We sell racing drones online, and our customers fly them in halls, garages and living rooms through a live camera picture. We want a ready-to-fly micro FPV whoop quadcopter that survives the parcel and a beginner's first evenings.

1. Volume: 60,000 a year.
2. The wheelbase, from motor to motor across the diagonal, is 75 mm, the class it will race in. With its aerials it must fit a case pocket of 125 x 105 x 55 mm.
3. Flying mass with battery: 50 g at most.
4. It takes the pack our customers already own: one lithium cell, 3.8 V, 450 mAh, 47 x 17 x 7 mm, 12 g, with a two-pin 2.0 mm plug.
5. At full throttle it lifts at least twice its flying weight. It hovers for at least 3 minutes on a charge.
6. Flown level into a flat wall, it must not touch the wall with its propellers.
7. In the parcel and in crashes it meets knocks of 100 g from any side. Nothing may break, and neither battery nor camera may shift.
8. The pilot sets the camera's angle by hand, from level to at least 40 degrees up. A thumb may force it against either end of its travel with 30 N at the stop.
9. Control is at 2.4 GHz. Video is at 5.8 GHz and can be set down to 25 mW for markets with that limit. Set-up is by micro-USB cable, without opening the craft.
10. Coloured lights at all four corners, so that pilots can tell craft apart.
11. Owners change battery and propellers without tools, and a motor with a small screwdriver and no soldering. We would rather post a spare than take a return.

**Design reasoning**

**What the brief amounts to**

At an expected 44.1 g, each rotor carries 11 g in hover and must reach 22 g at full throttle. A 100 g knock puts 12 N on the pack, about 3 N on a motor with its propeller and about 4 N on the camera and its housing. At 60,000 a year, moulds suit every plastic piece.

**Where the rotors and the battery go**

1. *Rotors on a rectangle, 45 x 60 mm.* The diagonal is √(45² + 60²) = 75 mm. A square of the same wheelbase has 53 mm sides, which leaves 13 mm between the circles of 40 mm propellers. A 17 mm pack would then reach into the downwash. With 60 mm fore and aft the gap is 20 mm, and the pack lies across the craft in clear air. The 45 mm is close to the least possible: two guard rings of 42.4 mm bore and 0.75 mm wall take 43.9 mm.

2. *Motors under the frame, pushing.* With motors on top, the propellers would lie open to knocks from above and to upside-down landings. Hung below, they have pads and spokes over them, and thrust presses each propeller onto its shaft. The price is blades that are open from below. The craft lands on its battery bands, with the propeller hubs 8.2 mm off the floor.

**Guards, spokes and turret in one piece**

3. *One frame in white PP, walls 0.8 mm.* A separate canopy would add screws and a joint for a crash to open. Polycarbonate is a third denser, about 2 g more on a frame of some 7.2 g. The skirt stands 4.8 mm outside the blade tips, so a flat wall meets the skirt first.

4. *Five spokes to each pad.* Four are twin ribs, each rib 0.8 x 3 mm. The fifth loops round a slot for the motor's lead. A 3 N knock gives 0.6 N a spoke. Over 15.6 mm, held at both ends, that is 4.7 N mm, and ribs 1.8 mm deep would bear it with between 5 and 6 MPa. The owner's hand asks more: pulling a propeller off with 35 N puts 7 N on each spoke, or 55 N mm. That would take the 1.8 mm ribs to 63 MPa, and PP yields near 30. At 3 mm the twin ribs have 2.4 mm³ and see 23 MPa. The fifth spoke, slightly shallower at the pad, sees 25. The pad's rim stands as high as the ribs, so that they end in it.

**Lift**

5. *Motors: bought 0802 outrunners, 16,000 rpm a volt, driving directly.* They give 0.6 mN m an ampere: 1.5 mN m lasting at 2.5 A, 3.0 mN m at 5 A. The propeller is estimated to ask 1.5 mN m at 30,000 rpm and to lift 25 g or more there. Hover then takes about 0.6 mN m. The 1.5 mm shaft runs in two ball bearings, which carry only 0.3 N of thrust in flight.

6. *Propellers built as cups over the motor bells.* Four blades on a plain hub under the bell would reach about 3 mm below the skirt's lowest edge, since they are 4.7 mm deep near the root. A cup lifts them alongside the bell. Three flats in the bore grip the shaft with 0.07 mm of interference on the diameter, so neither screw nor tool should be needed. The material is PA6: the blades are 0.7 mm thick outboard, and this shop fills no clear PC blade under 1 mm.

**A camera that tilts and stays put**

7. *A pod clamped between two cheeks of the turret.* Separate camera screws and pivot screws would make four. Here one M2 x 4 screw a side passes cheek and pod and threads into the camera itself. A nylon patch holds each screw, because locking adhesive would crack the camera's ABS. Stops in the cheeks end the travel at 0 and 45 degrees. Friction of about 20 mN m, an estimate, holds a 4.2 N knock that acts up to 4.8 mm off the axis.

**Keeping the pack in**

8. *A tray with two silicone bands.* A closed box would hold the pack more surely, but it needs a door and more plastic. Each band pulls 3.7 N a leg, but the legs lean by some 31 degrees, so four press the pack on the tray with 4 x 3.7 x cos 31° = 12.7 N, against 12 N pulling it away. That is too close for an estimate, and tighter bands must be chosen before release. Lengthwise, friction works on both faces: 12 / (2 x 12.7) asks for a mean coefficient of 0.47. The tray's walls hold it the other way.

**Electronics and wires**

9. *One flight board carries processor, gyro, receiver and four 5 A speed controllers.* It sits on four silicone grommets in a diamond, 42 x 28.6 mm. The video transmitter is a separate board 4 mm above it, and must be settable down to 25 mW.

10. *Plugs where an owner works.* Each motor's three wires rise through the wide spoke and drop through the deck into an upright socket, so a motor is unscrewed and unplugged from above with the board in place. The battery lead bends through a slot in the tray, which takes the pull off its solder joints. Camera wires have slack for the whole tilt. An LED strip lies in the channel under each guard.

**Making**

- Frame: injection moulded PP. Two slides form the cheeks' windows and pivot holes. Edges where the mould halves shut on each other lean 4 degrees.
- Pod: injection moulded PP, opening along the lens, with two side slides.
- Tray: injection moulded PP, parted in the floor.
- Propellers: injection moulded PA6, in two hands. The blades do not overlap in plan, so two plates are enough.
- Grommets: silicone, pressed round a core pin.
- Boards: FR4, etched and reflowed.
- Bought: motors, camera, LED strips, bands, plugs and sockets, pin headers, capacitor, screws, battery.

**Assembly and service**

1. Lay the LED strips in the guards.
2. Offer each motor up from below and drive three M1.4 screws from above.
3. Push the camera into the pod from behind, fit its plug, lower the pod between the cheeks and drive the pivot screws.
4. Build the board stack, pull in the grommets and push it onto the frame's posts from below. Solder camera and LED wires from underneath.
5. Plug in the motors through the deck.
6. Put the bands on the tray, pass the battery lead through its slot by its bare contacts and drive four screws.
7. Press on the propellers by their hands, slide in the pack, push the lead's contacts into their socket and connect the pack.

A motor comes out after its propeller, three screws and one plug.

**Check against the brief**

1. Volume: not shown yet. Moulded plastics and reflowed boards suit 60,000 a year, but cavities, cycle times and assembly hours must be worked out, with 240,000 propellers among them.
2. Size: met. The wheelbase is 75 mm. The outline is about 110 x 95 mm. The fin reaches 48 mm with the pod level, the aerial 50 mm. The pocket has 125 x 105 x 55 mm.
3. Mass: met, 44.1 g against 50 g.
4. Pack: met for size and plug. The plug is a weak spot: some 6 A in hover and 14 A at full throttle exceed its catalogue current, and the 1.25 mm motor plugs are overrun too. Their heating needs testing. The processor watches the pack's voltage and current and holds the throttle back. A cut that follows the plugs' heat isn't in the model yet and must be added. The heating test gives the limit, which may cost lift in a long climb. Both must also stand hover for a whole charge. Failing that, the motor plugs must become a heavier type, and the buyer must be asked to allow another battery plug; that answer is still open.
5. Lift: to be tested; 4 x 25 / 44.1 = 2.3 times the weight. Hover: to be tested; 80% of 0.45 Ah at 6 A is 3.6 minutes.
6. Wall: met, 4.8 mm to spare in level flight. Fingers and carpet can still reach the blades from below. A card on top of the craft in its box must warn the pilot to disarm it before reaching for it; it has yet to be drawn up.
7. Knocks: to be tested. The pack's grip along the tray depends on friction and is the least certain. Straight off the tray, the present bands have only 0.7 N to spare.
8. Camera: travel met, 0 to 45 degrees. The 30 N at the stops is to be tested.
9. Radio and video: bands met, with quarter-wave aerials of 30.7 mm for 2.4 GHz and 12.9 mm for 5.8 GHz; the 25 mW setting is to be tested. USB goes in from above, behind the level pod; thick cable plugs are to be tried.
10. Lights: met, five LEDs at each corner.
11. Owner's work: met for the battery, which slides out, and for the motors. The propellers' estimated 15 to 35 N by hand is to be tested. By the sum above, the spokes bear a pull of 35 N with at most about 25 MPa, under the yield near 30.

design.py (build123d, millimetres) builds the pieces and their assembly, and ends with product, the parts list, where each made piece names the folder of its shop programs. Its other words: bodies: what moves as one, the first standing still; joins: how the copies of a body hold; joints: a tree, each at 0 in the pose drawn; holds_by: the pair that keeps a setting, or hand, or load; stops: copies that meet at the end of a range; cables: drawn only; order: each copy with the way it comes from, and how far; show: about six seconds of the product at work; in_place: wound, tied or threaded where it sits; yearly: how many are made in a year; spec: the ratings, loads, sizes and flows of such a product; drives: what moves each axis; balances: it walks, flies, swims or balances. Part 1 of 2:

FILE: design.py
"""Guarded 75 mm FPV quadcopter with pusher rotors. The nose points to -y; the craft rests on its battery bands."""
import functools
import math

from build123d import *


# Rotor layout: 45 x 60 gives the wheelbase
ROTOR_X, ROTOR_Y = 22.5, 30
WALL = 0.8
FAR = 70  # beyond every piece
SHUT_OFF = 4  # the lean of each edge along which two mould halves shut

# Deck and guards: one shallow dome, with a flared skirt round it and a wall round each rotor
DECK_Z, DOME_R = 19, 430
SKIRT_Z, SKIRT_FLARE, SKIRT_EDGE_R = 8.5, 12, 1.1
NOSE_NOTCH, NOSE_NOTCH_R = (2.5, 45.6), 4.5
GUARD_END = ((8.5, 53.2), (22.5, 55.5), (42, 48.8))
GUARD_SIDE = ((47.4, 33.1), (44.1, 12.5))
SIDE_NOTCH, SIDE_NOTCH_R, GUARD_CORNER_R = (26.2, 2.6), 3.8, 3.6
END_HEM = ((0, 10.4), (4, 11.3), (8.6, 11.1), (22.5, 11.8), (41.8, 11.4))  # x, z of the skirt's lower edge
SIDE_HEM = ((0, 10.9), (4.1, 10.7), (12.6, 11.9), (33.1, 8.7), (48.7, 11.4))  # y, z
HEM_SPLIT_X = 15
BORE_R, BORE_DRAFT, BORE_EDGE_R, RING_WALL = 21.2, 0.7, 0.4, 0.75
RING_FOOT_Z, RING_FOOT_SLOPE = 12.7, 2
EYE = ((0, 36.2), (3.6, 42.5))  # apex and corner of the three-cornered eye between two guards
EYE_R = 1.3
LED_SLOT_ANGLES, LED_SLOT_R, LED_SLOT_L, LED_SLOT_W, LED_SLOT_DEPTH, LED_RIB_T = (7, -64), 22.5, 3.2, 1.1, 2.9, 1

# Motor pads and twin-rib spokes
PAD_D, PAD_Z, PAD_FLOOR_Z, PAD_RIM_Z, PAD_RIM_W, PAD_HOLE_D = 11.2, 17.4, 18.9, 20.5, 0.8, 3.8
MOTOR_PCD, MOTOR_SCREW_ANGLE, MOTOR_SCREW_HOLE = 6.6, 73, 1.6  # whoop motor mount, 3 x M1.4
SPOKE_ANGLES, CROSS_ANGLE, LEAD_ANGLE = (42, 114, 331), 187, 261
RIB_W, RIB_H, RIB_EDGE_R = 0.8, 3, 0.3  # deep enough for a hand that pulls a propeller off with 35 N
RIB_PITCH_PAD, RIB_PITCH_RING = 2.6, 1.8
WEB_DROP, WEB_SLOT = 2.1, (7.8, 15.5)
LEAD_SLOT_W, LEAD_SLOT_END, LEAD_RIB_Z = 3.8, 28.3, 20.4
PIP_X, PIP_D, PIP_Z = 18.4, 2.8, 19.5  # the round pip between two loops

# Turret: a quarter of each level, from the cheek round to the nose
TURRET = ((17.6, ((16.9, 0), (16.2, 5.6), (13.4, 10.3), (9.1, 13.5), (4.9, 17.9), (2.2, 22.3), (0, 24.8))),
          (20, ((14.1, 0), (13.8, 5.4), (12.2, 9.9), (9, 13.3), (4.9, 17.3), (2.4, 19.3), (0, 19.9))),
          (24, ((12, 0), (11.8, 5.2), (11, 9.7), (8.9, 13.1), (4.8, 16.8), (2.4, 18.3), (0, 18.7))),
          (28, ((10.4, 0), (10.3, 5.1), (10, 9.6), (8.7, 12.9), (4.7, 16.5), (2.4, 17.9), (0, 18.3))),
          (33, ((9.3, 0), (9.3, 5), (9.3, 9.5), (8.6, 12.7), (4.6, 16.2), (2.3, 17.6), (0, 18))),
          (39, ((8.8, 0), (8.8, 5), (8.8, 9.4), (8.4, 12.5), (4.5, 15.9), (2.2, 17.3), (0, 17.7))))
NOSE_ROOM = ((4.4, 16.4), (2.1, 17.8), (0, 18.1))  # inside, the nose stands nearly upright over the shelf
SHELF_D, SHELF_Y, SHELF_Z, SHELF_T = 9.2, 16.5, 18.6, 1.2
CHEEK = ((-26, 21.2, 0), (-16.4, 21.2, 3.5), (-13.3, 27, 10), (-11, 39.8, 5), (2, 32.6, 10), (9.5, 25.6, 12), (17, 22.6, 6), (26, 22.6, 0))  # y, z, corner radius
CHEEK_GAP, CHEEK_DRAFT, CHEEK_EDGE_R = 15.5, 0.6, 0.45
CHEEK_PAD_Y, CHEEK_PAD_Z, CHEEK_PAD_TOP = -12, 24.2, 40  # the front edge of the land that the pod is clamped on; it leans forward from its foot
CHEEK_PAD = ((CHEEK_PAD_Y - (CHEEK_PAD_TOP - CHEEK_PAD_Z) * math.tan(math.radians(SHUT_OFF)), CHEEK_PAD_TOP),
             (CHEEK_PAD_Y, CHEEK_PAD_Z), (-9, CHEEK_PAD_Z), (-7.5, 29), (5.5, 29), (5.5, CHEEK_PAD_TOP))  # y, z of the land
LEVEL_STOP_X, LEVEL_STOP_Z, RAISED_STOP_X = 5.2, 27.6, 6.9
WINDOW, WINDOW_R = ((-5.2, 23.6), (5.6, 23.8), (-3.3, 29)), 1.1
PIVOT_Y, PIVOT_Z, PIVOT_HOLE, PIVOT_SEAT_X, PIVOT_SEAT_D = -4.5, 32, 2.2, 8.9, 5.2

# Board mount: four posts in a diamond
POST_X, POST_Y, POST_D, POST_PILOT, POST_PILOT_DEPTH = 21, 14.3, 2.8, 1.15, 6.5
POSTS = ((POST_X, 0), (0, POST_Y), (-POST_X, 0), (0, -POST_Y))
POST_RIB_T, POST_RIB_SPAN = 0.8, 4.6
BOARD_Z, BOARD_T, BOARD_HALF_L, BOARD_HALF_W, BOARD_DIAMOND, BOARD_HOLE = 11.7, 1, 24.2, 7.9, 19.4, 3.8
BOARD_SHOULDER = (17, 9.3)  # the board widens under the guards for the bridges
GROMMET_D, GROMMET_BORE, GROMMET_LIP, GROMMET_SQUEEZE = 5, 2.6, 1.1, 0.15  # the tray squeezes each lip by an eighth
POST_END_Z, POST_SHOULDER_Z = BOARD_Z - GROMMET_LIP, BOARD_Z + BOARD_T + GROMMET_LIP

# Pod, about its pivot: y, half width, height above and below the axis, fullness
TILT, TILT_RANGE = 35, (0, 45)
POD = ((-9.8, 7.5, 7.5, 7.5, 2), (-6.5, 7.8, 8.5, 8.1, 2.2), (-2.5, 7.86, 9.3, 8.5, 2.8), (3, 7.94, 10, 8.7, 3.8), (10, 8.02, 10.4, 8.9, 4))
POD_NOSE_R, POD_BORE, POD_WALL, POD_FLAT = 0.6, 12.5, 0.88, CHEEK_GAP / 2
POD_GROOVE, POD_GROOVE_W, POD_GROOVE_X = (-8.5, -2.4), 2.6, 7.3  # a groove on each side runs from the nose to under the cheek
POD_CROWN = 1.9  # the wall under the fin is this many times as thick, for a thumb on the fin
POD_BACK = ((2.9, -7), (5.6, 1), (7.2, 7.5), (8.8, 10.5), (11.6, 13.8), (12.2, 17))  # y, z of the open back
FIN = ((-8.4, 0.9, 7.8), (-4, 2.3, 10.9), (1, 3.4, 13.3), (7, 4.1, 15.1), (12.6, 4.4, 16))  # y, half width at its root, height
FIN_ROOT_Z, FIN_EDGE = 7, 0.65

# Camera, nano size 14 x 14 x 16: a square sensor board behind the round holder of an M8 lens, whose two ears take M2
CAMERA_W, CAMERA_CORNER, CAMERA_SEAT, CAMERA_BACK, CAMERA_PLAY = 14, 1.5, 3.4, 4.6, 0.05
HOLDER_D, HOLDER_FRONT, EAR_D, CAMERA_THREAD = 11, -1.9, 3.4, 2.8
LENS_D, LENS_FRONT, LENS_L, LENS_THREAD = 12.2, -9.2, 3.2, 8
CAMERA_SOCKET_H, CAMERA_SOCKET_Z = 3.2, 2.6  # the socket lies on the board's back and opens downward

# Motor 0802, from its mounting face downward
SHAFT_D, SHAFT_TOP, SHAFT_END = 1.5, 1.2, -9.8
BASE_T, BASE_LUG_D, TUBE_D, TUBE_END = 1.6, 2.6, 3.6, -5.2
BEARING_D, BEARING_T = 3, 1
STATOR_D, STATOR_H, STATOR_TOP, TEETH, POLES = 8, 2, -2.7, 9, 12
BELL_D, BELL_TOP, BELL_END, BELL_WALL, BELL_HUB_END = 10.3, -1.7, -6.6, 0.3, -7
AIR_GAP, MAGNET_H = 0.15, 3
LEAD_TAB_R, LEAD_TAB_Z = 8.6, -0.8

# Propeller, 40 mm with four blades, from the end of its cup upward
PROP_Z, BLADES = 8.2, 4
CUP_D, CUP_H, CUP_WALL, CUP_END_T, CUP_DRAFT = 12.5, 6.7, 1, 1.6, 0.6  # the cup runs clear of the bell
PROP_BOSS_D, CUP_SPOKE_W, CUP_MARK_D, CUP_MARK_R = 3.2, 2, 1.1, 4.6
# The bore presses on the 1.5 mm shaft with three flats. The boss flexes between its spokes, so it goes on and off with 15 to 35 N,
# and still drives 5 mN m when it is warm, moist and 0.02 over size
PROP_BORE, PROP_GRIP = 1.8, 0.07
# radius, y of trailing and leading edge, z of leading and trailing edge, greatest thickness
BLADE = ((3.6, -3.4, 3.4, 6.1, 0.9, 1.1), (7, -4.2, 4.3, 5.8, 1.1, 0.85), (11, -4.4, 4.5, 5.35, 1.45, 0.75), (16, -3.3, 3.7, 4.7, 2.2, 0.7), (19.9, -1.5, 1.7, 4.1, 3.05, 0.7))
BLADE_CAMBER, BLADE_EDGE = 0.04, 0.2
# Share of the chord, and of what the section is thicker than its edge. It keeps the 0.6 that the melt needs until near the trailing edge
AEROFOIL = ((0.05, 0.82), (0.15, 0.96), (0.3, 1), (0.55, 0.95), (0.75, 0.9), (0.87, 0.82), (0.94, 0.5), (1, 0))
PROP_PHASE = {"rear right": 66, "front right": -145, "rear left": 66, "front left": -106}

# Battery tray, bands and pack
TRAY_Z, TRAY_HALF_L, TRAY_INSIDE, TRAY_END_R = 7.7, 23.6, 17.6, 7.5
TRAY_WALL_H, TRAY_WALL_HALF_L, TRAY_EAR_Y, TRAY_EAR_X, TRAY_EAR_R = 4, 16.4, 19.6, 9.6, 2.8
TRAY_BOSS_D, TRAY_SEAT_D, TRAY_SEAT_DEPTH = 4.4, 2.8, 1.9
TRAY_WINDOW, TRAY_END_WINDOW, TRAY_END_WINDOW_X = (9, 17), (5.6, 9), 15.9
TRAY_LEAD_SLOT, TRAY_LEAD_Y, TRAY_GUSSET_X, TRAY_GUSSET_L = (5, 2), 10.7, 4.8, 3
TRAY_SCALLOP_R, TRAY_SCALLOP_DEPTH = 2.4, 1.6
TRAY_PIN_MARKS, TRAY_PIN_D = ((8.4, 6.6), (18.8, 6.2)), 2.8
# Each band is an endless ring round tray and pack, drawn as it lies. It is stretched 33% (over 20% with the pack out) and pulls 3.7 N a leg,
# so that friction holds the pack lengthwise with 16 N, and with 15 N if the pack is 0.3 thinner and 0.5 narrower.
BAND_FREE = (12, 5, 0.8)  # inside diameter, width and wall as sold
BAND_X, BAND_W, BAND_T, BAND_BITE = 12.8, 4.4, 0.7, 0.2  # it dents the pouch's corners
LUG_W, LUG_L = 1, 1.1  # a lug on each side of a band keeps it in place
PACK_L, PACK_W, PACK_EDGE_R = 47, 17, 1.2  # the pack ends with the tray
PACK_Z, PACK_H = BAND_T, TRAY_Z - BAND_T

# LED strips, on edge in the guards' channels
LED_ARC, LED_STRIP_R, LED_STRIP_T, LED_STRIP_H, LED_ANGLES = (-73, 98), 22.02, 0.25, 2, (-48, -12, 26, 58, 88)
LED_TAB, LED_TAB_ANGLE = (1.2, 0.6), 3.3  # a tab on each side of the first rib keeps the strip from creeping

# What stands on the flight board
PICO_PITCH, PICO_HOLE, PICO_BODY, PICO_PLUG = 1.25, 0.5, (5.5, 3.2, 4.2), (4.2, 2.2, 3.9)  # three-pin 1.25 mm plug and socket
PICO_FLOOR, PLUG_GRIP = 0.6, 0.04
SOCKET_X, SOCKET_Y = 18.4, 5.15  # each socket lies along the slot in the deck, and its plug comes in through it
LED_PAD_X, LED_PAD_YS, WIRE_HOLE = 23, (3.7, 5.2, 6.7), 0.6
HEADER_X, HEADER_PITCH, HEADER_HOLE, HEADER_H = 6.6, 1.27, 0.65, 4  # the video board stays under a USB plug's grip
VIDEO_L, VIDEO_W, VIDEO_Y, VIDEO_T = 19.4, 13.6, 0.5, 0.8
CAP_D, CAP_L, CAP_Y, CAP_Z, CAP_LEAD_X, CAP_PITCH, CAP_HOLE = 5, 11, -9.1, 17.6, 7, 2, 0.8
BEAD_L, BEAD_D = 8, 2.2  # a bead of silicone stakes the capacitor to the video board's edge
SUPPLY_PADS, SUPPLY_HOLE = ((10.5, 7.1), (6, 10.8)), 1.7  # plus and minus
CAMERA_PADS = ((8.7, -7.9), (9.9, -7.9), (11.1, -7.9))
RECEIVER_FEED, VIDEO_FEED, FEED_HOLE = ((-11.3, 5.4), (-9.9, 5.4)), ((8.4, 2.6), (8.4, 1.2)), 0.5  # core and braid of each aerial's coax
USB_Y, USB_LEGS = 9.6, ((-2.8, 1.07, 1.2), (2.8, 1.07, 1.2), (0, -1.07, 1.6))  # micro-B upright socket: x, y and length of its slots
USB_BODY, USB_MOUTH = (7.5, 2.45, 5), (6.9, 1.85, 3.5)  # USB micro-B receptacle
COAX_D, VIDEO_WHIP = 0.81, 12.9  # the whip is a quarter wave at 5.8 GHz
BOARD_TOP = BOARD_Z + BOARD_T
VIDEO_Z = BOARD_TOP + HEADER_H

# Battery plug and socket, two pins at 2.0 mm, lying beside the pack's end
SUPPLY_SOCKET, SUPPLY_PLUG, SUPPLY_PLUG_DEPTH, SUPPLY_AT = (7, 10, 5.2), (5.8, 6.8, 4), 4.6, (-42, -2)

# Screws: thread, length, head diameter and height
MOTOR_SCREW, TRAY_SCREW, PIVOT_SCREW = (1.4, 3, 2.4, 0.7), (1.4, 4, 2.5, 0.8), (2, 4, 3.5, 1.3)


def deck_z(x, y):
    """Height of the domed deck."""
    return DECK_Z - (x * x + y * y) / (2 * DOME_R)


def round_rotor(r, angle):
    """The place in plan at r from the rear left rotor."""
    return ROTOR_X + r * math.cos(math.radians(angle)), ROTOR_Y + r * math.sin(math.radians(angle))


def tan(angle):
    return math.tan(math.radians(angle))


def rounded_outline(corners):
    """A face through corners (u, v, radius)."""
    with BuildSketch() as sketch:
        with BuildLine():
            Polyline(*[corner[:2] for corner in corners], close=True)
        make_face()
        for u, v, radius in corners:
            if radius:
                fillet(sketch.vertices().sort_by_distance((u, v, 0))[0], radius)
    return sketch.sketch


def prism(face, plane, start, end):
    """The face laid on the plane and drawn from start to end along its normal."""
    return Solid.extrude(plane.offset(start) * face.face(), plane.z_dir * (end - start))


def outline(points):
    return Face(Wire.make_polygon(points))


# ---------------------------------------------------------------- frame

ROTOR = Location((ROTOR_X, ROTOR_Y, 0))
QUARTER = Solid.make_box(FAR, FAR, FAR)


@functools.cache
def dome(inset):
    with BuildPart() as part:
        with Locations((0, 0, DECK_Z - DOME_R)):
            Sphere(DOME_R - inset, rotation=(0, 90, 0))
        Box(2 * FAR, 2 * FAR, FAR, align=(Align.CENTER, Align.CENTER, Align.MIN), mode=Mode.INTERSECT)
    return part.part


@functools.cache
def guard_body(inset):
    """A quarter of the deck with its skirt, as a solid that lies inset under the skin."""
    with BuildSketch() as plan:
        with BuildLine():
            Polyline((0, 0), (0, NOSE_NOTCH[1]), NOSE_NOTCH, GUARD_END[0])
            ThreePointArc(*GUARD_END)
            ThreePointArc(GUARD_END[2], *GUARD_SIDE)
            Polyline(GUARD_SIDE[1], SIDE_NOTCH, (SIDE_NOTCH[0], 0), (0, 0))
        make_face()
        for corner, radius in ((NOSE_NOTCH, NOSE_NOTCH_R), (SIDE_NOTCH, SIDE_NOTCH_R), (GUARD_END[0], GUARD_CORNER_R), (GUARD_END[2], GUARD_CORNER_R), (GUARD_SIDE[1], GUARD_CORNER_R)):
            fillet(plan.vertices().sort_by_distance((*corner, 0))[0], radius)
        mirror(about=Plane.YZ)
        mirror(about=Plane.XZ)
    foot = SKIRT_Z - inset / tan(SKIRT_FLARE)
    with BuildPart() as part:
        add(prism(plan.sketch, Plane.XY, foot, DECK_Z + 0.2 - inset))
        draft([f for f in part.faces() if abs(f.normal_at().Z) < 0.5], Plane.XY.offset(foot), SKIRT_FLARE)
        add(dome(inset), mode=Mode.INTERSECT)
        fillet(max(part.faces(), key=lambda f: f.center().Z).outer_wire().edges(), SKIRT_EDGE_R - inset)
        add(QUARTER, mode=Mode.INTERSECT)
    return part.part


def under_hem(lift=0.0):
    """All that lies under the skirt's zigzag lower edge."""
    corner_y = SIDE_HEM[-1][0]
    side = outline([(0, -1), *[(y, z + lift) for y, z in SIDE_HEM], (corner_y, -1)])
    end = outline([(0, -1), *[(x, z + lift) for x, z in END_HEM], (FAR, END_HEM[-1][1] + lift), (FAR, -1)])
    with BuildPart() as part:
        add(prism(end, Plane.XZ, -FAR, 0))
        add(Solid.make_box(FAR, corner_y, FAR, Plane((HEM_SPLIT_X, 0, -2))), mode=Mode.SUBTRACT)
        add(prism(side, Plane.YZ, HEM_SPLIT_X, FAR))
    return part.part


def ring_cone(radius, lean):
    """A cone about the rotor, of that radius at the ring's foot."""
    low, high = SKIRT_Z - 1, DECK_Z + 4
    cone = Solid.make_cone(radius + (RING_FOOT_Z - low) * tan(lean), radius - (high - RING_FOOT_Z) * tan(lean), high - low)
    return Location((ROTOR_X, ROTOR_Y, low), (0, 0, 150)) * cone


def ring_foot(drop=0.0):
    """The plane of the ring wall's lower edge, which falls outward with the deck."""
    return Plane((ROTOR_X, ROTOR_Y, RING_FOOT_Z - drop), z_dir=Vector(ROTOR_X, ROTOR_Y).normalized() * tan(RING_FOOT_SLOPE) + Vector(0, 0, 1))


@functools.cache
def turret_body(inset):
    """A quarter of the turret, inset under its skin."""
    sections = []
    for level, (z, points) in enumerate(TURRET):
        above, below = TURRET[min(level + 1, len(TURRET) - 1)], TURRET[max(level - 1, 0)]
        row = []
        for k, (x, y) in enumerate(points):
            before = Vector(points[k - 1]) if k else Vector(points[1][0], -points[1][1])
            after = Vector(points[k + 1]) if k < len(points) - 1 else Vector(-points[-2][0], points[-2][1])
            inward = (after - before).normalized().rotate(Axis.Z, 90)
            lean = (Vector(above[1][k]) - Vector(below[1][k])).dot(inward) / (above[0] - below[0])
            inside = Vector(x, y, z) + inward * WALL * math.hypot(1, lean)
            if level < 2 and k >= len(points) - len(NOSE_ROOM):
                nose_x, nose_y = NOSE_ROOM[k - len(points)]
                inside = Vector(nose_x, nose_y - 0.1 * level, z)
            row.append(Vector(x, y, z) + (inside - Vector(x, y, z)) * inset / WALL)
        curve = Edge.make_spline(row, [Vector(0, 5.2, 0), Vector(-2.4, 0, 0)], parameters=list(range(len(row))), scale=False)
        sections.append(Wire([curve, Edge.make_line(row[-1], (0, 0, z)), Edge.make_line((0, 0, z), row[0])]))
    return Solid.make_loft(sections)


def spoke_plane(angle):
    """Upright through a spoke: x runs outward from the rotor's axis, y up."""
    return Plane((ROTOR_X, ROTOR_Y, 0), x_dir=Vector(1, 0, 0).rotate(Axis.Z, angle), z_dir=Vector(0, -1, 0).rotate(Axis.Z, angle))


def spoke_crest(angle):
    """The top of a spoke's ribs from pad to ring: radius, height, corner radius."""
    start, foot = PAD_D / 2 - PAD_RIM_W + 0.1, deck_z(*round_rotor(BORE_R + 1, angle))
    if angle == LEAD_ANGLE:
        return [(start, PAD_RIM_Z - 0.1, 0), (17, LEAD_RIB_Z + 0.3, 40), (LEAD_SLOT_END + 2, LEAD_RIB_Z - 0.2, 0)]
    if angle == CROSS_ANGLE:
        return [(start, PAD_RIM_Z - 0.1, 0), (14, PAD_RIM_Z, 40), (BORE_R + 3, foot + 0.7, 0)]
    return [(start, PAD_RIM_Z - 0.1, 0), (BORE_R, foot + 1.8, 3), (BORE_R + 2.4, foot - 0.5, 0)]


def spoke_band(angle, top, bottom):
    """A spoke from the side, between two depths under its crest."""
    crest = spoke_crest(angle)
    return rounded_outline([(r, z - top, c) for r, z, c in crest] + [(r, z - bottom, c) for r, z, c in reversed(crest)])


def within_ring():
    """Where a spoke may lie: in the bore, half into the ring's wall, and over the deck's underside."""
    with BuildPart() as part:
        with Locations((ROTOR_X, ROTOR_Y, SKIRT_Z)):
            Cylinder(LEAD_SLOT_END + 4, DECK_Z, align=(Align.CENTER, Align.CENTER, Align.MIN))
        add(dome(WALL * 0.7), mode=Mode.SUBTRACT)
        add(ring_cone(BORE_R + RING_WALL / 2, BORE_DRAFT))
    return part.part


def twin_spoke(angle):
    """Two ribs that close in toward the ring, on a slotted web that flares into pad and ring."""
    plane, turned = spoke_plane(angle), ROTOR * Rot(0, 0, angle)
    closing = (RIB_PITCH_PAD - RIB_PITCH_RING) / 2 / (BORE_R - PAD_D / 2)
    half = lambda r: RIB_PITCH_PAD / 2 - closing * (r - PAD_D / 2)
    with BuildPart() as rib:
        extrude(spoke_band(angle, 0, RIB_H), amount=RIB_W / 2, both=True)
        crown = rib.faces().filter_by(lambda f: f.normal_at().Y > 0.5)
        fillet([e for f in crown for e in f.edges() if abs(e.center().Z) > RIB_W / 4], RIB_EDGE_R)
    edge = [(3.9, 3.7, 0), (5.5, half(5.5) + RIB_W / 4, 2.2), (BORE_R - 0.05, half(BORE_R) + RIB_W / 4, 1.5), (BORE_R - 0.1, 3, 0), (BORE_R + 3, 3, 0)]
    with BuildSketch() as plan:
        add(rounded_outline([(r, -w, c) for r, w, c in edge] + edge[::-1]))
        with Locations((sum(WEB_SLOT) / 2, 0)):
            SlotOverall(WEB_SLOT[1] - WEB_SLOT[0], 2 * half(WEB_SLOT[0]) - RIB_W + 0.1, mode=Mode.SUBTRACT)
    with BuildPart() as part:
        add(prism(spoke_band(angle, WEB_DROP, RIB_H - 0.1), plane, -4, 4))
        add(turned * prism(plan.sketch, Plane.XY, SKIRT_Z, DECK_Z + 2), mode=Mode.INTERSECT)
        for side in (1, -1):
            add(turned * Pos(0, side * half(0)) * Rot(0, 0, -side * math.degrees(math.atan(closing))) * Rot(90, 0, 0) * rib.part)
    return part.part


def lead_slot(grow=0.0):
    with BuildSketch() as plan:
        with Locations((LEAD_SLOT_END / 2, 0)):
            SlotOverall(LEAD_SLOT_END + 2 * grow, LEAD_SLOT_W + 2 * grow)
    return ROTOR * Rot(0, 0, LEAD_ANGLE) * prism(plan.sketch, Plane.XY, PAD_Z - 1, LEAD_RIB_Z + 1)


def lead_spoke():
    """The wide spoke: one rib that loops round the slot for the motor's lead."""
    crest = spoke_crest(LEAD_ANGLE)
    side = rounded_outline(crest + [(crest[-1][0], DECK_Z - WALL, 0), (BORE_R, PAD_Z + 0.1, 0), (13, PAD_Z + 0.7, 20), (crest[0][0], PAD_Z + 0.1, 0)])
    with BuildPart() as part:
        add(prism(side, spoke_plane(LEAD_ANGLE), -4, 4))
        add(lead_slot(RIB_W), mode=Mode.INTERSECT)
        add(lead_slot(), mode=Mode.SUBTRACT)
        crown = part.faces().filter_by(lambda f: f.normal_at().Z > 0.9)
        edges = [e for f in crown for e in f.edges()]
        fillet([e for e in edges if edges.count(e) == 1 and e.length > RIB_W + 0.1], RIB_EDGE_R)
    return part.part


def led_slot(angle):
    """The window over a rib of the channel; the rib keeps a bridge under the strip. It narrows downward on the three sides that stand off the ring's wall."""
    x, y = round_rotor(LED_SLOT_R, angle)
    with BuildPart() as part:
        for z in (-LED_SLOT_DEPTH, 2):
            with BuildSketch(Plane.XY.offset(z)):
                with Locations((-LED_SLOT_W / 2, 0)):
                    Rectangle(LED_SLOT_W + z * tan(SHUT_OFF), LED_SLOT_L + 2 * z * tan(SHUT_OFF), align=(Align.MIN, Align.CENTER))
        loft(ruled=True)
    return Location((x, y, deck_z(x, y)), (0, 0, angle)) * part.part


def led_rib(angle):
    x, y = round_rotor(BORE_R + RING_WALL / 2, angle)
    return Location((x, y, deck_z(x, y) - LED_SLOT_DEPTH - WALL - 0.1), (0, 0, angle)) * Solid.make_box(6, LED_RIB_T, 5, Plane((0, -LED_RIB_T / 2, 0)))


def eye():
    (_, apex), (x, y) = EYE
    return prism(rounded_outline([(0, apex, EYE_R / 3), (x, y, EYE_R), (-x, y, EYE_R)]), Plane.XY, SKIRT_Z, DECK_Z + 1)


def post(x, y, top):
    """A drafted post for grommet and tray screw, with ribs that the grommet stops on."""
    with BuildPart() as part:
        with BuildSketch(Plane.XY.offset(POST_END_Z)):
            with Locations((x, y)):
                Circle(POST_D / 2)
        extrude(amount=top - POST_END_Z, taper=-0.6)
        chamfer(part.edges().sort_by(Axis.Z)[0], 0.15)
        with BuildSketch(Plane.XY.offset(POST_SHOULDER_Z)):
            with Locations((x, y)):
                Rectangle(POST_RIB_SPAN, POST_RIB_T)
        extrude(amount=top - POST_SHOULDER_Z, taper=-0.6)
        with BuildSketch(Plane.XY.offset(POST_END_Z)):
            with Locations((x, y)):
                Circle(POST_PILOT / 2)
        extrude(amount=POST_PILOT_DEPTH, taper=0.7, mode=Mode.SUBTRACT)
    return part.part


def notch_rib():
    """It ties a side post to the skirt in the notch."""
    with BuildPart() as part:
        with BuildSketch(Plane.XY.offset(POST_SHOULDER_Z + 0.6)):
            with Locations((POST_X + POST_D / 2, 0)):
                Rectangle(SIDE_NOTCH[0] - POST_X, POST_RIB_T - 0.1, align=(Align.MIN, Align.CENTER))
        extrude(amount=DECK_Z - POST_SHOULDER_Z, taper=-0.6)
        add(guard_body(WALL / 2).fuse(guard_body(WALL / 2).mirror(Plane.XZ)), mode=Mode.INTERSECT)
    return part.part


def shelf():
    """The deck runs on inside the turret's nose and tail, and a post hangs from it."""
    return Solid.make_cylinder(SHELF_D / 2, SHELF_T, Plane((0, SHELF_Y, SHELF_Z - SHELF_T), x_dir=(-1, 0, 0)))


@functools.cache
def frame_quarter():
    """One guard with its pad and spokes, and a quarter of deck and turret."""
    with BuildPart() as guard:
        add(guard_body(0))
        add(ring_cone(BORE_R, BORE_DRAFT), mode=Mode.SUBTRACT)
        bore = [f for f in guard.faces() if f.geom_type == GeomType.CONE and f.distance_to((ROTOR_X, ROTOR_Y, RING_FOOT_Z)) < BORE_R + 0.1]
        fillet([e for f in bore for e in f.edges() if e.bounding_box().min.Z > RING_FOOT_Z], BORE_EDGE_R)
    with BuildPart() as ring:
        add(ring_cone(BORE_R + RING_WALL, -BORE_DRAFT))
        split(bisect_by=ring_foot())
    with BuildPart() as room:
        add(guard_body(WALL))
        add(turret_body(WALL))
        add([ring.part, shelf(), *[led_rib(angle) for angle in LED_SLOT_ANGLES]], mode=Mode.SUBTRACT)
    with BuildPart() as spokes:
        add([lead_spoke(), *[twin_spoke(angle) for angle in (*SPOKE_ANGLES, CROSS_ANGLE)]])
        add(within_ring(), mode=Mode.INTERSECT)
        add(QUARTER, mode=Mode.INTERSECT)
        with BuildSketch(Plane.XY.offset(PAD_Z)):
            with Locations(ROTOR):
                Circle(PAD_D / 2)
        extrude(amount=PAD_RIM_Z - PAD_Z)
        with Locations((ROTOR_X, ROTOR_Y, PAD_FLOOR_Z)):
            Cone(PAD_D / 2 - PAD_RIM_W - 0.1, PAD_D / 2 - PAD_RIM_W + 0.1, PAD_RIM_Z - PAD_FLOOR_Z + 0.1, align=(Align.CENTER, Align.CENTER, Align.MIN), mode=Mode.SUBTRACT)
            Hole(PAD_HOLE_D / 2, 3)
            with PolarLocations(MOTOR_PCD / 2, 3, MOTOR_SCREW_ANGLE):
                Hole(MOTOR_SCREW_HOLE / 2, 3)
    with BuildPart() as deck_slot:
        add(lead_slot())
        add(ring_cone(BORE_R + RING_WALL + 0.1, -BORE_DRAFT), mode=Mode.SUBTRACT)
    with BuildPart() as part:
        add([guard.part, turret_body(0)])
        add([room.part, under_hem()], mode=Mode.SUBTRACT)
        add([eye(), deck_slot.part, *[led_slot(angle) for angle in LED_SLOT_ANGLES]], mode=Mode.SUBTRACT)
        add(spokes.part)
    return part.part


def over_cheeks(drop=0.0):
    """All that lies over the cheeks' outline."""
    return prism(rounded_outline([*[(y, z - drop, r) for y, z, r in CHEEK], (CHEEK[-1][0], 45, 0), (CHEEK[0][0], 45, 0)]), Plane.YZ, -16, 16)


def cheek_pad():
    """The land inside the left cheek, with a stop for each end of the pod's tilt."""
    low, high = CHEEK_PAD[1][1] - 1, CHEEK_PAD[0][1] + 1
    face = lambda z: CHEEK_GAP / 2 + (z - PIVOT_Z + 2) * tan(CHEEK_DRAFT)
    raised = Location((0, PIVOT_Y, PIVOT_Z), (-TILT_RANGE[1], 0, 0))
    near, far = [(raised * Pos(Vector(0, *POD_BACK[1]) * (1 - t) + Vector(0, *POD_BACK[2]) * t)).position for t in (0.3, 0.7)]
    with BuildPart() as cradle:
        add(prism(outline([*CHEEK_PAD[:3], (CHEEK_PAD[2][0], CHEEK_PAD_TOP)]), Plane.YZ, LEVEL_STOP_X, 8.5))
        split(bisect_by=Plane.XY.offset(LEVEL_STOP_Z), keep=Keep.BOTTOM)
        add(Location((0, PIVOT_Y, PIVOT_Z), (-TILT_RANGE[0], 0, 0)) * pod_body(0), mode=Mode.SUBTRACT)
    with BuildPart() as part:
        add(prism(outline(CHEEK_PAD), Plane.YZ, CHEEK_GAP / 2 - 1, 12))
        add(prism(outline([(0, low), (face(low), low), (face(high), high), (0, high)]), Plane.XZ, -20, 20), mode=Mode.SUBTRACT)
        add(cradle.part)
        add(prism(outline([(near.Y, CHEEK_PAD[4][1]), CHEEK_PAD[4], (CHEEK_PAD[4][0], far.Z), (far.Y, far.Z), (near.Y, near.Z)]), Plane.YZ, RAISED_STOP_X, 8.5))
        add(turret_body(WALL / 2).fuse(turret_body(WALL / 2).mirror(Plane.XZ)), mode=Mode.INTERSECT)
    return part.part


def cheek_cuts():
    """Window, pivot hole and the seat of the screw's head in the left cheek."""
    pivot = Plane((0, PIVOT_Y, PIVOT_Z), z_dir=(1, 0, 0))
    with BuildPart() as part:
        add(prism(rounded_outline([(y, z, WINDOW_R) for y, z in WINDOW]), Plane.YZ, CHEEK_GAP / 2 - 1, FAR))
        add(Solid.make_cylinder(PIVOT_HOLE / 2, 3, pivot.offset(CHEEK_GAP / 2 - 1)))
        add(Solid.make_cone(PIVOT_SEAT_D / 2 - 0.3, PIVOT_SEAT_D / 2 + 0.3, 2, pivot.offset(PIVOT_SEAT_X)))
    return part.part


def turret_rim(frame):
    """The edges where the turret's skin meets the cheeks' outline."""
    skin, over = turret_body(0).faces().filter_by(GeomType.BSPLINE)[0], over_cheeks()
    high = [edge for edge in frame.edges() if (edge @ 0.5).Z > LEAD_RIB_Z]
    return [edge for edge in high if over.distance_to(edge @ 0.5) < 0.01 and skin.distance_to(Vector(*map(abs, edge @ 0.5))) < 0.01]


def pip():
    with BuildPart() as part:
        with BuildSketch(Plane.XY.offset(deck_z(PIP_X, 0) - WALL / 2)):
            with Locations((PIP_X, 0)):
                Circle(PIP_D / 2)
        extrude(amount=PIP_Z - deck_z(PIP_X, 0) + WALL / 2, taper=1)
        fillet(part.edges().sort_by(Axis.Z)[-1], RIB_EDGE_R)
    return part.part


@functools.cache
def make_frame():
    with BuildPart() as part:
        add(frame_quarter())
        mirror(about=Plane.XZ)
        add([cheek_pad(), pip(), post(POST_X, 0, deck_z(POST_X, 0) - WALL / 2)])
        add(notch_rib())
        add([over_cheeks(), cheek_cuts()], mode=Mode.SUBTRACT)
        mirror(about=Plane.YZ)
        fillet(turret_rim(part.part), CHEEK_EDGE_R)
        add([post(0, y, SHELF_Z - WALL / 2) for y in (POST_Y, -POST_Y)])
    return part.part


# ---------------------------------------------------------------- pod and camera

def pod_section(y, half, above, below, fullness):
    """A full oval across the lens's axis, from belly to crown on each side."""
    points = []
    for k in range(13):
        up, out = -math.cos(k * math.pi / 12), math.sin(k * math.pi / 12)
        reach = (abs(up) ** fullness + abs(out) ** fullness) ** (-1 / fullness)
        points.append(Vector(half * reach * out, y, (above if up > 0 else below) * reach * up))
    step = Vector(half * math.pi / 12, 0, 0)
    side = Edge.make_spline(points, [step, -step], parameters=list(range(13)), scale=False)
    return Wire([side, side.mirror(Plane.YZ)])


def pod_body(inset):
    """The barrel, inset under its skin; the room inside narrows to the lens's bore."""
    rows = [(y, half - inset, above - POD_CROWN * inset, below - inset, fullness) for y, half, above, below, fullness in POD]
    return Solid.make_loft([pod_section(*row) for row in rows])


def fin_body(inset):
    sections = []
    for y, half, height in FIN[2 if inset else 0:]:
        top, edge = height - 3.6 * inset, FIN_EDGE
        shoulder = top - edge * 0.7
        foot = [Vector(side * (half - 1.15 * inset), y, FIN_ROOT_Z - inset / 4) for side in (1, -1)]
        tips = [Vector(side * edge, y, shoulder) for side in (1, -1)]
        sections.append(Wire([Edge.make_line(foot[0], tips[0]), Edge.make_three_point_arc(tips[0], (0, y, top), tips[1]), Edge.make_line(tips[1], foot[1]), Edge.make_line(foot[1], foot[0])]))
    return Solid.make_loft(sections)


def behind_pod(shift=0.0):
    corners = [(y + shift, z, 4 if 0 < k < len(POD_BACK) - 1 else 0) for k, (y, z) in enumerate(POD_BACK)]
    return prism(rounded_outline([(corners[0][0], -FAR, 0), *corners, (corners[-1][0], FAR, 0), (FAR, FAR, 0), (FAR, -FAR, 0)]), Plane.YZ, -FAR, FAR)


def pod_groove():
    """The groove in the left side."""
    with BuildSketch() as sketch:
        with Locations((sum(POD_GROOVE) / 2, 0)):
            SlotOverall(POD_GROOVE[1] - POD_GROOVE[0], POD_GROOVE_W)
    return prism(sketch.sketch, Plane.YZ, POD_GROOVE_X, POD_FLAT + 1)


@functools.cache
def make_pod():
    land = [(POD_BORE / 2 + 0.15, POD[1][0] - 1), (POD_BORE / 2 + 0.25, HOLDER_FRONT), (POD_FLAT, HOLDER_FRONT), (POD_FLAT, POD[1][0] - 1)]
    behind_groove = prism(outline(land), Plane.XY, -POD_GROOVE_W / 2 - WALL, POD_GROOVE_W / 2 + WALL)
    with BuildPart() as room:
        add(pod_body(POD_WALL))
        split(bisect_by=Plane.XZ.offset(-POD[1][0]), keep=Keep.BOTTOM)
        add([behind_groove, behind_groove.mirror(Plane.YZ)], mode=Mode.SUBTRACT)
        add(Solid.make_cone(POD_BORE / 2, POD_BORE / 2 + 0.1, 6, Plane((0, POD[0][0] - 1, 0), z_dir=(0, 1, 0))))
        add(fin_body(WALL))
        with BuildSketch(Plane.XZ.offset(-CAMERA_SEAT)):
            RectangleRounded(CAMERA_W + 2 * CAMERA_PLAY, CAMERA_W + 2 * CAMERA_PLAY, CAMERA_CORNER + CAMERA_PLAY)
        extrude(amount=-CAMERA_W / 2, taper=-0.6)
    with BuildPart() as part:
        add(pod_body(0))
        fillet(part.faces().sort_by(Axis.Y)[0].edges(), POD_NOSE_R)
        add(fin_body(0))
        add([room.part, behind_pod()], mode=Mode.SUBTRACT)
        Box(2 * POD_FLAT, FAR, FAR, mode=Mode.INTERSECT)
        add([pod_groove(), pod_groove().mirror(Plane.YZ)], mode=Mode.SUBTRACT)
        Cylinder(PIVOT_HOLE / 2, FAR, rotation=(0, 90, 0), mode=Mode.SUBTRACT)
    return part.part


CAMERA_SOCKET = Location((0, CAMERA_BACK + PICO_BODY[1] / 2, CAMERA_SOCKET_Z), (180, 0, 180))  # the floor of the socket, z out of its mouth


def make_camera():
    with BuildPart() as part:
        with BuildSketch(Plane.XZ.offset(-CAMERA_BACK)):
            RectangleRounded(CAMERA_W, CAMERA_W, CAMERA_CORNER)
        extrude(amount=CAMERA_BACK - CAMERA_SEAT)
        Cylinder(EAR_D / 2, CAMERA_W, rotation=(0, 90, 0))
        with BuildSketch(Plane.XY):
            rim, back, neck = LENS_D / 2, LENS_FRONT + LENS_L, LENS_THREAD / 2
            pupil = [(0, LENS_FRONT + 0.8), (0.6, LENS_FRONT + 0.9), (0.7, LENS_FRONT + 1.4), (1.4, LENS_FRONT + 1.4), (1.5, LENS_FRONT + 0.6)]
            Polygon((0, CAMERA_SEAT), *pupil, (rim - 1.3, LENS_FRONT + 0.6), (rim - 0.9, LENS_FRONT), (rim - 0.3, LENS_FRONT), (rim, LENS_FRONT + 0.3), (rim, back),
                    (neck, back + 0.6), (neck, back + 2), (4.9, back + 2), (4.9, HOLDER_FRONT), (HOLDER_D / 2, HOLDER_FRONT), (HOLDER_D / 2, CAMERA_SEAT), align=None)
        revolve(axis=Axis.Y)
        with Locations(CAMERA_SOCKET):
            with Locations((0, 0, -PICO_FLOOR)):
                Box(*PICO_BODY[:2], PICO_FLOOR + CAMERA_SOCKET_H, align=(Align.CENTER, Align.CENTER, Align.MIN))
            Box(PICO_PLUG[0] + 0.06, PICO_PLUG[1] - PLUG_GRIP, CAMERA_SOCKET_H, align=(Align.CENTER, Align.CENTER, Align.MIN), mode=Mode.SUBTRACT)
            with Locations((0, PICO_BODY[1] / 2, CAMERA_SOCKET_H)):
                Box(2, 1.2, 2.4, mode=Mode.SUBTRACT)
        for side in (1, -1):
            with Locations(Plane((side * CAMERA_W / 2, 0, 0), z_dir=(side, 0, 0))):
                Cylinder(PIVOT_SCREW[0] / 2, 2 * CAMERA_THREAD, mode=Mode.SUBTRACT)
    return part.part


def make_lens_glass():
    with BuildPart() as part:
        with BuildSketch(Plane.XY):
            with BuildLine():
                crown = ThreePointArc((0, LENS_FRONT - 0.1), (2.4, LENS_FRONT + 0.05), (LENS_D / 2 - 1.3, LENS_FRONT + 0.5))
                Polyline(crown @ 1, (LENS_D / 2 - 1.3, LENS_FRONT + 0.6), (0, LENS_FRONT + 0.6), crown @ 0)
            make_face()
        revolve(axis=Axis.Y)
    return part.part


# ---------------------------------------------------------------- motor: +x is the lead's side, z = 0 the mounting face

def tube(outer, inner, low, high):
    with BuildPart() as part:
        with BuildSketch(Plane.XY.offset(low)):
            Circle(outer / 2)
            Circle(inner / 2, mode=Mode.SUBTRACT)
        extrude(amount=high - low)
    return part.part


def make_motor_base():
    with BuildPart() as part:
        with BuildSketch(Plane.XY.offset(-BASE_T)):
            Circle(2.9)
            with PolarLocations(MOTOR_PCD / 4, 3, 60):
                SlotCenterToCenter(MOTOR_PCD / 2, BASE_LUG_D)
        extrude(amount=BASE_T)
        with Locations((LEAD_TAB_R / 2, 0, LEAD_TAB_Z)):
            Box(LEAD_TAB_R, 2.6, 1)
        add(tube(TUBE_D, 1, TUBE_END, -BASE_T))
        Hole(BEARING_D / 2 - 0.4, 10)
        with Locations((0, 0, -BEARING_T / 2), (0, 0, TUBE_END + BEARING_T / 2)):
            Cylinder(BEARING_D / 2, BEARING_T, mode=Mode.SUBTRACT)
        with PolarLocations(MOTOR_PCD / 2, 3, 60):
            Hole(MOTOR_SCREW[0] / 2, BASE_T)
    return part.part


def make_motor_stator():
    with BuildPart() as part:
        with BuildSketch(Plane.XY.offset(STATOR_TOP)):
            Circle(STATOR_D / 2)
            Circle(STATOR_D / 2 - 0.35, mode=Mode.SUBTRACT)
            with PolarLocations(STATOR_D / 2, TEETH, 180 / TEETH):
                Rectangle(1.2, 0.6, mode=Mode.SUBTRACT)
            with PolarLocations(2.9, TEETH):
                Rectangle(1.8, 0.7)
            Circle(2.3)
            Circle(TUBE_D / 2, mode=Mode.SUBTRACT)
        extrude(amount=-STATOR_H)
    return part.part


def make_motor_winding():
    with BuildPart() as part:
        for k in range(TEETH):
            with BuildSketch(Plane.YZ.rotated((0, 0, k * 360 / TEETH)).offset(2.4)):
                with Locations((0, STATOR_TOP - STATOR_H / 2)):
                    RectangleRounded(1.6, STATOR_H + 1.2, 0.6)
                    Rectangle(0.7, STATOR_H, mode=Mode.SUBTRACT)
            extrude(amount=1.15)
        add(tube(5.2, 4.2, STATOR_TOP + 0.2, STATOR_TOP + 0.5))
    return part.part


def make_motor_bearing():
    with BuildPart() as part:
        add(tube(BEARING_D, SHAFT_D, 0, BEARING_T))
        add([tube(BEARING_D - 0.5, SHAFT_D + 0.5, z - 0.1, z + 0.1) for z in (0, BEARING_T)], mode=Mode.SUBTRACT)
    return part.part


def make_motor_bell():
    r, hub = BELL_D / 2, 1.2
    with BuildPart() as part:
        with BuildSketch(Plane.XZ):
            Polygon((r - BELL_WALL, BELL_TOP), (r, BELL_TOP), (r, BELL_END + 0.4), (r - 0.4, BELL_END), (1.8, BELL_END), (1.5, BELL_HUB_END), (SHAFT_D / 2, BELL_HUB_END),
                    (SHAFT_D / 2, TUBE_END), (1, TUBE_END), (hub + 0.4, BELL_END + 0.6), (r - BELL_WALL, BELL_END + 0.6), align=None)
        revolve(axis=Axis.Z)
        add(prism_all(hub_windows(r - 0.9, 1.9, 1.3), BELL_END - 1, BELL_END + 1), mode=Mode.SUBTRACT)
    return part.part


def make_motor_magnets():
    inner, outer = STATOR_D + 2 * AIR_GAP, BELL_D - 2 * BELL_WALL
    with BuildPart() as part:
        with BuildSketch(Plane.XY.offset(STATOR_TOP - STATOR_H / 2)):
            Circle(outer / 2)
            Circle(inner / 2, mode=Mode.SUBTRACT)
            with PolarLocations(inner / 2, POLES):
                Rectangle(outer - inner - 0.3, 0.4, mode=Mode.SUBTRACT)
        extrude(amount=MAGNET_H / 2, both=True)
    return part.part

def make_motor_shaft():
    with BuildPart() as part:
        with Locations((0, 0, (SHAFT_TOP + SHAFT_END) / 2)):
            Cylinder(SHAFT_D / 2, SHAFT_TOP - SHAFT_END)
        chamfer(part.edges().filter_by(GeomType.CIRCLE), 0.2)
    return part.part


def make_motor_collar():
    return tube(2.4, SHAFT_D, 0.05, 0.75)


# ---------------------------------------------------------------- propeller

def hub_windows(outer, inner, spoke):
    """Three windows between three spokes."""
    with BuildSketch() as sketch:
        Circle(outer)
        Circle(inner, mode=Mode.SUBTRACT)
        with PolarLocations(outer / 2 + 0.5, 3):
            Rectangle(outer + 1, spoke, mode=Mode.SUBTRACT)
        fillet(sketch.vertices(), 0.5)
    return sketch.sketch


def prism_all(sketch, low, high):
    return [prism(face, Plane.XY, low, high) for face in sketch.faces()]


def blade_line(row, hand):
    """Trailing edge, crown and leading edge of a blade's mean line."""
    r, trail_y, lead_y, lead_z, trail_z, _ = row
    trail, lead = Vector(r, hand * trail_y, trail_z), Vector(r, hand * lead_y, lead_z)
    return trail, (trail + lead) / 2 + Vector(0, 0, BLADE_CAMBER * (lead - trail).length), lead


def blade(hand):
    """A cambered, twisted aerofoil with a round nose, thickest at 30% of the chord and running out to a fine trailing edge."""
    sections = []
    for row in BLADE:
        mean = Edge.make_three_point_arc(*blade_line(row, hand)[::-1])
        sides = [[mean @ t + mean.tangent_at(t).rotate(Axis.X, turn * hand) * (BLADE_EDGE + share * (row[-1] - BLADE_EDGE)) / 2 for t, share in AEROFOIL] for turn in (90, -90)]
        upper, lower = [Edge.make_spline(side, parameters=[t for t, _ in AEROFOIL]) for side in sides]
        nose = mean @ AEROFOIL[0][0] - mean.tangent_at(AEROFOIL[0][0]) * (sides[0][0] - sides[1][0]).length * 0.35
        sections.append(Wire([upper, Edge.make_line(sides[0][-1], sides[1][-1]), lower, Edge.make_three_point_arc(sides[1][0], nose, sides[0][0])]))
    return Solid.make_loft(sections)


PROP_SEAT = PAD_Z + BELL_HUB_END - PROP_Z  # the boss stops on the bell's hub, and thrust keeps it there


def cup_room():
    inner = CUP_D / 2 - CUP_WALL
    with BuildPart() as part:
        with BuildSketch(Plane.XZ):
            foot, mouth = [inner + z * tan(CUP_DRAFT) for z in (CUP_END_T, CUP_H)]
            Polygon((PROP_BOSS_D / 2, CUP_END_T), (foot, CUP_END_T), (mouth, CUP_H - 0.2), (mouth + 0.4, CUP_H + 0.2), (0, CUP_H + 0.2), (0, PROP_SEAT), (PROP_BOSS_D / 2 - 0.05, PROP_SEAT), align=None)
        revolve(axis=Axis.Z)
    return part.part


def shaft_bore():
    """A round with three flats, which lie between the spokes."""
    with BuildSketch() as sketch:
        Circle(PROP_BORE / 2)
        RegularPolygon((SHAFT_D - PROP_GRIP) / 2, 3, major_radius=False, mode=Mode.INTERSECT)
    return sketch.sketch


def propeller(hand):
    """A cup over the motor's bell with four blades; hand 1 turns anticlockwise seen from above."""
    with BuildPart() as part:
        with BuildSketch():
            Circle(CUP_D / 2)
        extrude(amount=CUP_H, taper=-CUP_DRAFT)
        chamfer(part.edges().sort_by(Axis.Z)[0], 0.3)
        with PolarLocations(0, BLADES):
            add(blade(hand))
        add(cup_room(), mode=Mode.SUBTRACT)
        add(prism_all(hub_windows(CUP_D / 2 - CUP_WALL - 0.2, PROP_BOSS_D / 2 + 0.05, CUP_SPOKE_W), -1, CUP_END_T + 0.5), mode=Mode.SUBTRACT)
        with PolarLocations(CUP_MARK_R, 3):
            Cylinder(CUP_MARK_D / 2, 0.2, mode=Mode.SUBTRACT)
        extrude(shaft_bore(), amount=PROP_SEAT, mode=Mode.SUBTRACT)
        with Locations((0, 0, PROP_SEAT)):
            Cone(SHAFT_D / 2 - 0.1, SHAFT_D / 2 + 0.5, 0.7, mode=Mode.SUBTRACT)
    return part.part


def make_propeller_ccw():
    return propeller(1)


def make_propeller_cw():
    return propeller(-1)


# ---------------------------------------------------------------- tray, bands and pack

def tray_plan():
    with BuildSketch() as plan:
        RectangleRounded(2 * TRAY_HALF_L, TRAY_INSIDE + 2 * WALL, TRAY_END_R)
        for side in (1, -1):
            add(rounded_outline([(-side * TRAY_EAR_X, side * 9, 0), (side * TRAY_EAR_X, side * 9, 0), (0, side * TRAY_EAR_Y, TRAY_EAR_R)]))
        with Locations((BAND_X, 0), (-BAND_X, 0)):
            with GridLocations(BAND_W + LUG_W + 0.3, 1, 2, 1):
                RectangleRounded(LUG_W, TRAY_INSIDE + 2 * (WALL + LUG_L), 0.3)
    return plan.sketch


def make_tray():
    inside, low = TRAY_INSIDE / 2, TRAY_Z - TRAY_WALL_H
    lean = TRAY_WALL_H * tan(0.6)
    with BuildPart() as part:
        add(prism(tray_plan(), Plane.XY, TRAY_Z, TRAY_Z + WALL))
        for side in (1, -1):
            with BuildPart(mode=Mode.PRIVATE) as wall:
                section = [(inside - 0.05, TRAY_Z), (inside + lean - 0.05, low), (inside + WALL - lean, low), (inside + WALL, TRAY_Z)]
                add(prism(outline([(side * y, z) for y, z in section]), Plane.YZ, -TRAY_HALF_L, TRAY_HALF_L))
                ends = [(-TRAY_WALL_HALF_L + 0.3, TRAY_Z, 0), (-TRAY_WALL_HALF_L + 0.6, low, 0.8), (TRAY_WALL_HALF_L - 0.6, low, 0.8), (TRAY_WALL_HALF_L - 0.3, TRAY_Z, 0)]
                add(prism(rounded_outline(ends), Plane.XZ, -FAR, FAR), mode=Mode.INTERSECT)
                with Locations((0, 0, low + TRAY_SCALLOP_DEPTH - TRAY_SCALLOP_R)):
                    Cylinder(TRAY_SCALLOP_R, FAR, rotation=(90, 0, 0), mode=Mode.SUBTRACT)
            add(wall.part)
            root = inside + WALL / 2
            for x in (TRAY_GUSSET_X, -TRAY_GUSSET_X):
                gusset = [(root, TRAY_Z, 0), (root, TRAY_Z - 2.9, 0), (root + 2.3, TRAY_Z - 2.7, 2.4), (root + TRAY_GUSSET_L + 0.4, TRAY_Z, 0)]
                add(prism(rounded_outline([(side * y, z, r) for y, z, r in gusset]), Plane.YZ, x - WALL / 2, x + WALL / 2))
        with BuildSketch(Plane.XY.offset(TRAY_Z + WALL)):
            with Locations(*POSTS):
                Circle(TRAY_BOSS_D / 2 + 0.05)
        extrude(amount=POST_END_Z - TRAY_Z - WALL, taper=1)
        with BuildSketch(Plane.XY.offset(TRAY_Z)):
            RectangleRounded(*TRAY_WINDOW, 0.8)
            with Locations((TRAY_END_WINDOW_X, 0), (-TRAY_END_WINDOW_X, 0)):
                RectangleRounded(*TRAY_END_WINDOW, 0.9)
            with Locations((0, TRAY_LEAD_Y)):
                RectangleRounded(*TRAY_LEAD_SLOT, 0.6)
        extrude(amount=WALL, mode=Mode.SUBTRACT)
        with Locations(*[(sx * x, sy * y, TRAY_Z) for x, y in TRAY_PIN_MARKS for sx in (1, -1) for sy in (1, -1)]):
            Cylinder(TRAY_PIN_D / 2, 0.1, mode=Mode.SUBTRACT)
        with Locations(*[Plane((x, y, TRAY_Z), z_dir=(0, 0, -1)) for x, y in POSTS]):
            CounterBoreHole(MOTOR_SCREW_HOLE / 2, TRAY_SEAT_D / 2, TRAY_SEAT_DEPTH, 5)
    return part.part


def band_profile(grow):
    """The band's way over the tray's floor, down its walls and round the pack, seen along the pack."""
    half, pack, edge = TRAY_INSIDE / 2 + WALL, PACK_W / 2 - BAND_BITE, 0.05
    with BuildSketch() as sketch:
        with Locations((0, TRAY_Z + WALL - (TRAY_WALL_H + WALL) / 2)):
            RectangleRounded(2 * (half + grow), TRAY_WALL_H + WALL + 2 * grow, edge + grow)
        with Locations((0, PACK_Z + PACK_H / 2)):
            RectangleRounded(2 * (pack + grow), PACK_H + 2 * grow, PACK_EDGE_R + grow)
        for side in (1, -1):
            lean = math.degrees(math.atan2(half - pack, TRAY_Z - TRAY_WALL_H - PACK_Z - PACK_EDGE_R))
            out = Vector(1, 0).rotate(Axis.Z, -lean)
            ends = [Vector(half - edge, TRAY_Z - TRAY_WALL_H + edge) + out * (edge + grow), Vector(pack - PACK_EDGE_R, PACK_Z + PACK_EDGE_R) + out * (PACK_EDGE_R + grow)]
            Polygon(*[(side * p.X, p.Y) for p in (*ends, Vector(0, TRAY_Z - TRAY_WALL_H))[::-side]], align=None)
    return sketch.sketch


def make_band():
    with BuildPart() as part:
        add(prism(band_profile(BAND_T), Plane.YZ, -BAND_W / 2, BAND_W / 2))
        add(prism(band_profile(0), Plane.YZ, -BAND_W, BAND_W), mode=Mode.SUBTRACT)
    return part.part


def make_pack():
    with BuildPart() as part:
        Box(PACK_L, PACK_W, PACK_H, align=(Align.CENTER, Align.CENTER, Align.MIN))
        fillet(part.edges().filter_by(Axis.X), PACK_EDGE_R)
        chamfer([e for f in part.faces().filter_by(Axis.X) for e in f.edges()], 0.5)
    return part.part


def make_supply_socket():
    with BuildPart() as part:
        Box(*SUPPLY_SOCKET, align=(Align.CENTER, Align.MIN, Align.MIN))
        chamfer(part.edges().filter_by(Axis.Y), 0.4)
        with Locations((0, 0, SUPPLY_SOCKET[2] / 2)):
            Box(SUPPLY_PLUG[0] - PLUG_GRIP, 2 * SUPPLY_PLUG_DEPTH, SUPPLY_PLUG[2] + 0.06, mode=Mode.SUBTRACT)
        with Locations((0, 0, SUPPLY_SOCKET[2])):
            Box(1.3, 2 * SUPPLY_PLUG_DEPTH, 2, mode=Mode.SUBTRACT)
    return part.part


def make_supply_plug():
    with BuildPart() as part:
        Box(*SUPPLY_PLUG, align=(Align.CENTER, Align.MAX, Align.CENTER))
        with Locations((0, 0, SUPPLY_PLUG[2] / 2)):
            Box(1.2, SUPPLY_PLUG[1], 1, align=(Align.CENTER, Align.MAX, Align.CENTER))
        with Locations((0, -SUPPLY_PLUG[1], 0)):
            Box(SUPPLY_SOCKET[0] - 0.2, 0.8, SUPPLY_PLUG[2], align=(Align.CENTER, Align.MIN, Align.CENTER))
    return part.part


# ---------------------------------------------------------------- boards and what stands on them

QUADRANTS = {"rear right": (-1, 1), "front right": (-1, -1), "rear left": (1, 1), "front left": (1, -1)}
HEADER_PINS = [(side * HEADER_X, k * HEADER_PITCH) for side in (1, -1) for k in (-1, 0, 1)]


def board_plan():
    (x, y), tip = BOARD_SHOULDER, BOARD_DIAMOND
    quarter = [(BOARD_HALF_L, BOARD_HALF_W, 1.2), (x, y, 3), (tip - y, y, 1.5)]
    half = [*quarter, (0, tip, 3.4), *[(-x, y, r) for x, y, r in reversed(quarter)]]
    return rounded_outline(half + [(-x, -y, r) for x, y, r in half])


def make_flight_board():
    holes = {BOARD_HOLE: POSTS, HEADER_HOLE: HEADER_PINS, WIRE_HOLE: CAMERA_PADS, SUPPLY_HOLE: SUPPLY_PADS,
             PICO_HOLE: [(sx * SOCKET_X, sy * SOCKET_Y + k * PICO_PITCH) for sx, sy in QUADRANTS.values() for k in (-1, 0, 1)] + list(RECEIVER_FEED),
             CAP_HOLE: [(CAP_LEAD_X, CAP_Y + side * CAP_PITCH / 2) for side in (1, -1)]}
    with BuildPart() as part:
        with BuildSketch():
            add(board_plan())
            for diameter, places in holes.items():
                with Locations(*places):
                    Circle(diameter / 2, mode=Mode.SUBTRACT)
            for x, y, length in USB_LEGS:
                with Locations((x, USB_Y + y)):
                    SlotOverall(length, 0.5, mode=Mode.SUBTRACT)
        extrude(amount=BOARD_T)
    return part.part


def video_plan():
    with BuildSketch() as plan:
        with Locations((0, VIDEO_Y)):
            RectangleRounded(VIDEO_L, VIDEO_W, 1)
    return plan.sketch


def make_video_board():
    with BuildPart() as part:
        with BuildSketch():
            add(video_plan())
            with Locations(*HEADER_PINS):
                Circle(HEADER_HOLE / 2, mode=Mode.SUBTRACT)
            with Locations(*VIDEO_FEED):
                Circle(FEED_HOLE / 2, mode=Mode.SUBTRACT)
        extrude(amount=VIDEO_T)
    return part.part


def make_stack_header():
    with BuildPart() as part:
        with Locations((0, 0, 0.5), (0, 0, HEADER_H - 0.5)):
            Box(1.9, 3 * HEADER_PITCH, 1)
        with Locations((0, 0, -BOARD_T - 0.4)):
            with GridLocations(1, HEADER_PITCH, 1, 3):
                Box(0.4, 0.4, HEADER_H + BOARD_T + VIDEO_T + 0.8, align=(Align.CENTER, Align.CENTER, Align.MIN))
    return part.part


def make_motor_socket():
    with BuildPart() as part:
        Box(*PICO_BODY, align=(Align.CENTER, Align.CENTER, Align.MIN))
        with Locations((0, 0, PICO_FLOOR)):
            Box(PICO_PLUG[0] + 0.06, PICO_PLUG[1] - PLUG_GRIP, PICO_BODY[2], align=(Align.CENTER, Align.CENTER, Align.MIN), mode=Mode.SUBTRACT)
        with Locations((0, PICO_BODY[1] / 2, PICO_BODY[2])):
            Box(2, 1.2, 2.4, mode=Mode.SUBTRACT)
        with GridLocations(PICO_PITCH, 1, 3, 1):
            Cylinder(0.2, BOARD_T + 0.6, align=(Align.CENTER, Align.CENTER, Align.MAX))
    return part.part


def make_lead_plug():
    with BuildPart() as part:
        Box(*PICO_PLUG, align=(Align.CENTER, Align.CENTER, Align.MIN))
        chamfer(part.edges().group_by(Axis.Z)[0], 0.2)
        with Locations((0, PICO_PLUG[1] / 2, PICO_PLUG[2])):
            Box(1.8, 0.8, 1.6, align=(Align.CENTER, Align.CENTER, Align.MAX))
    return part.part
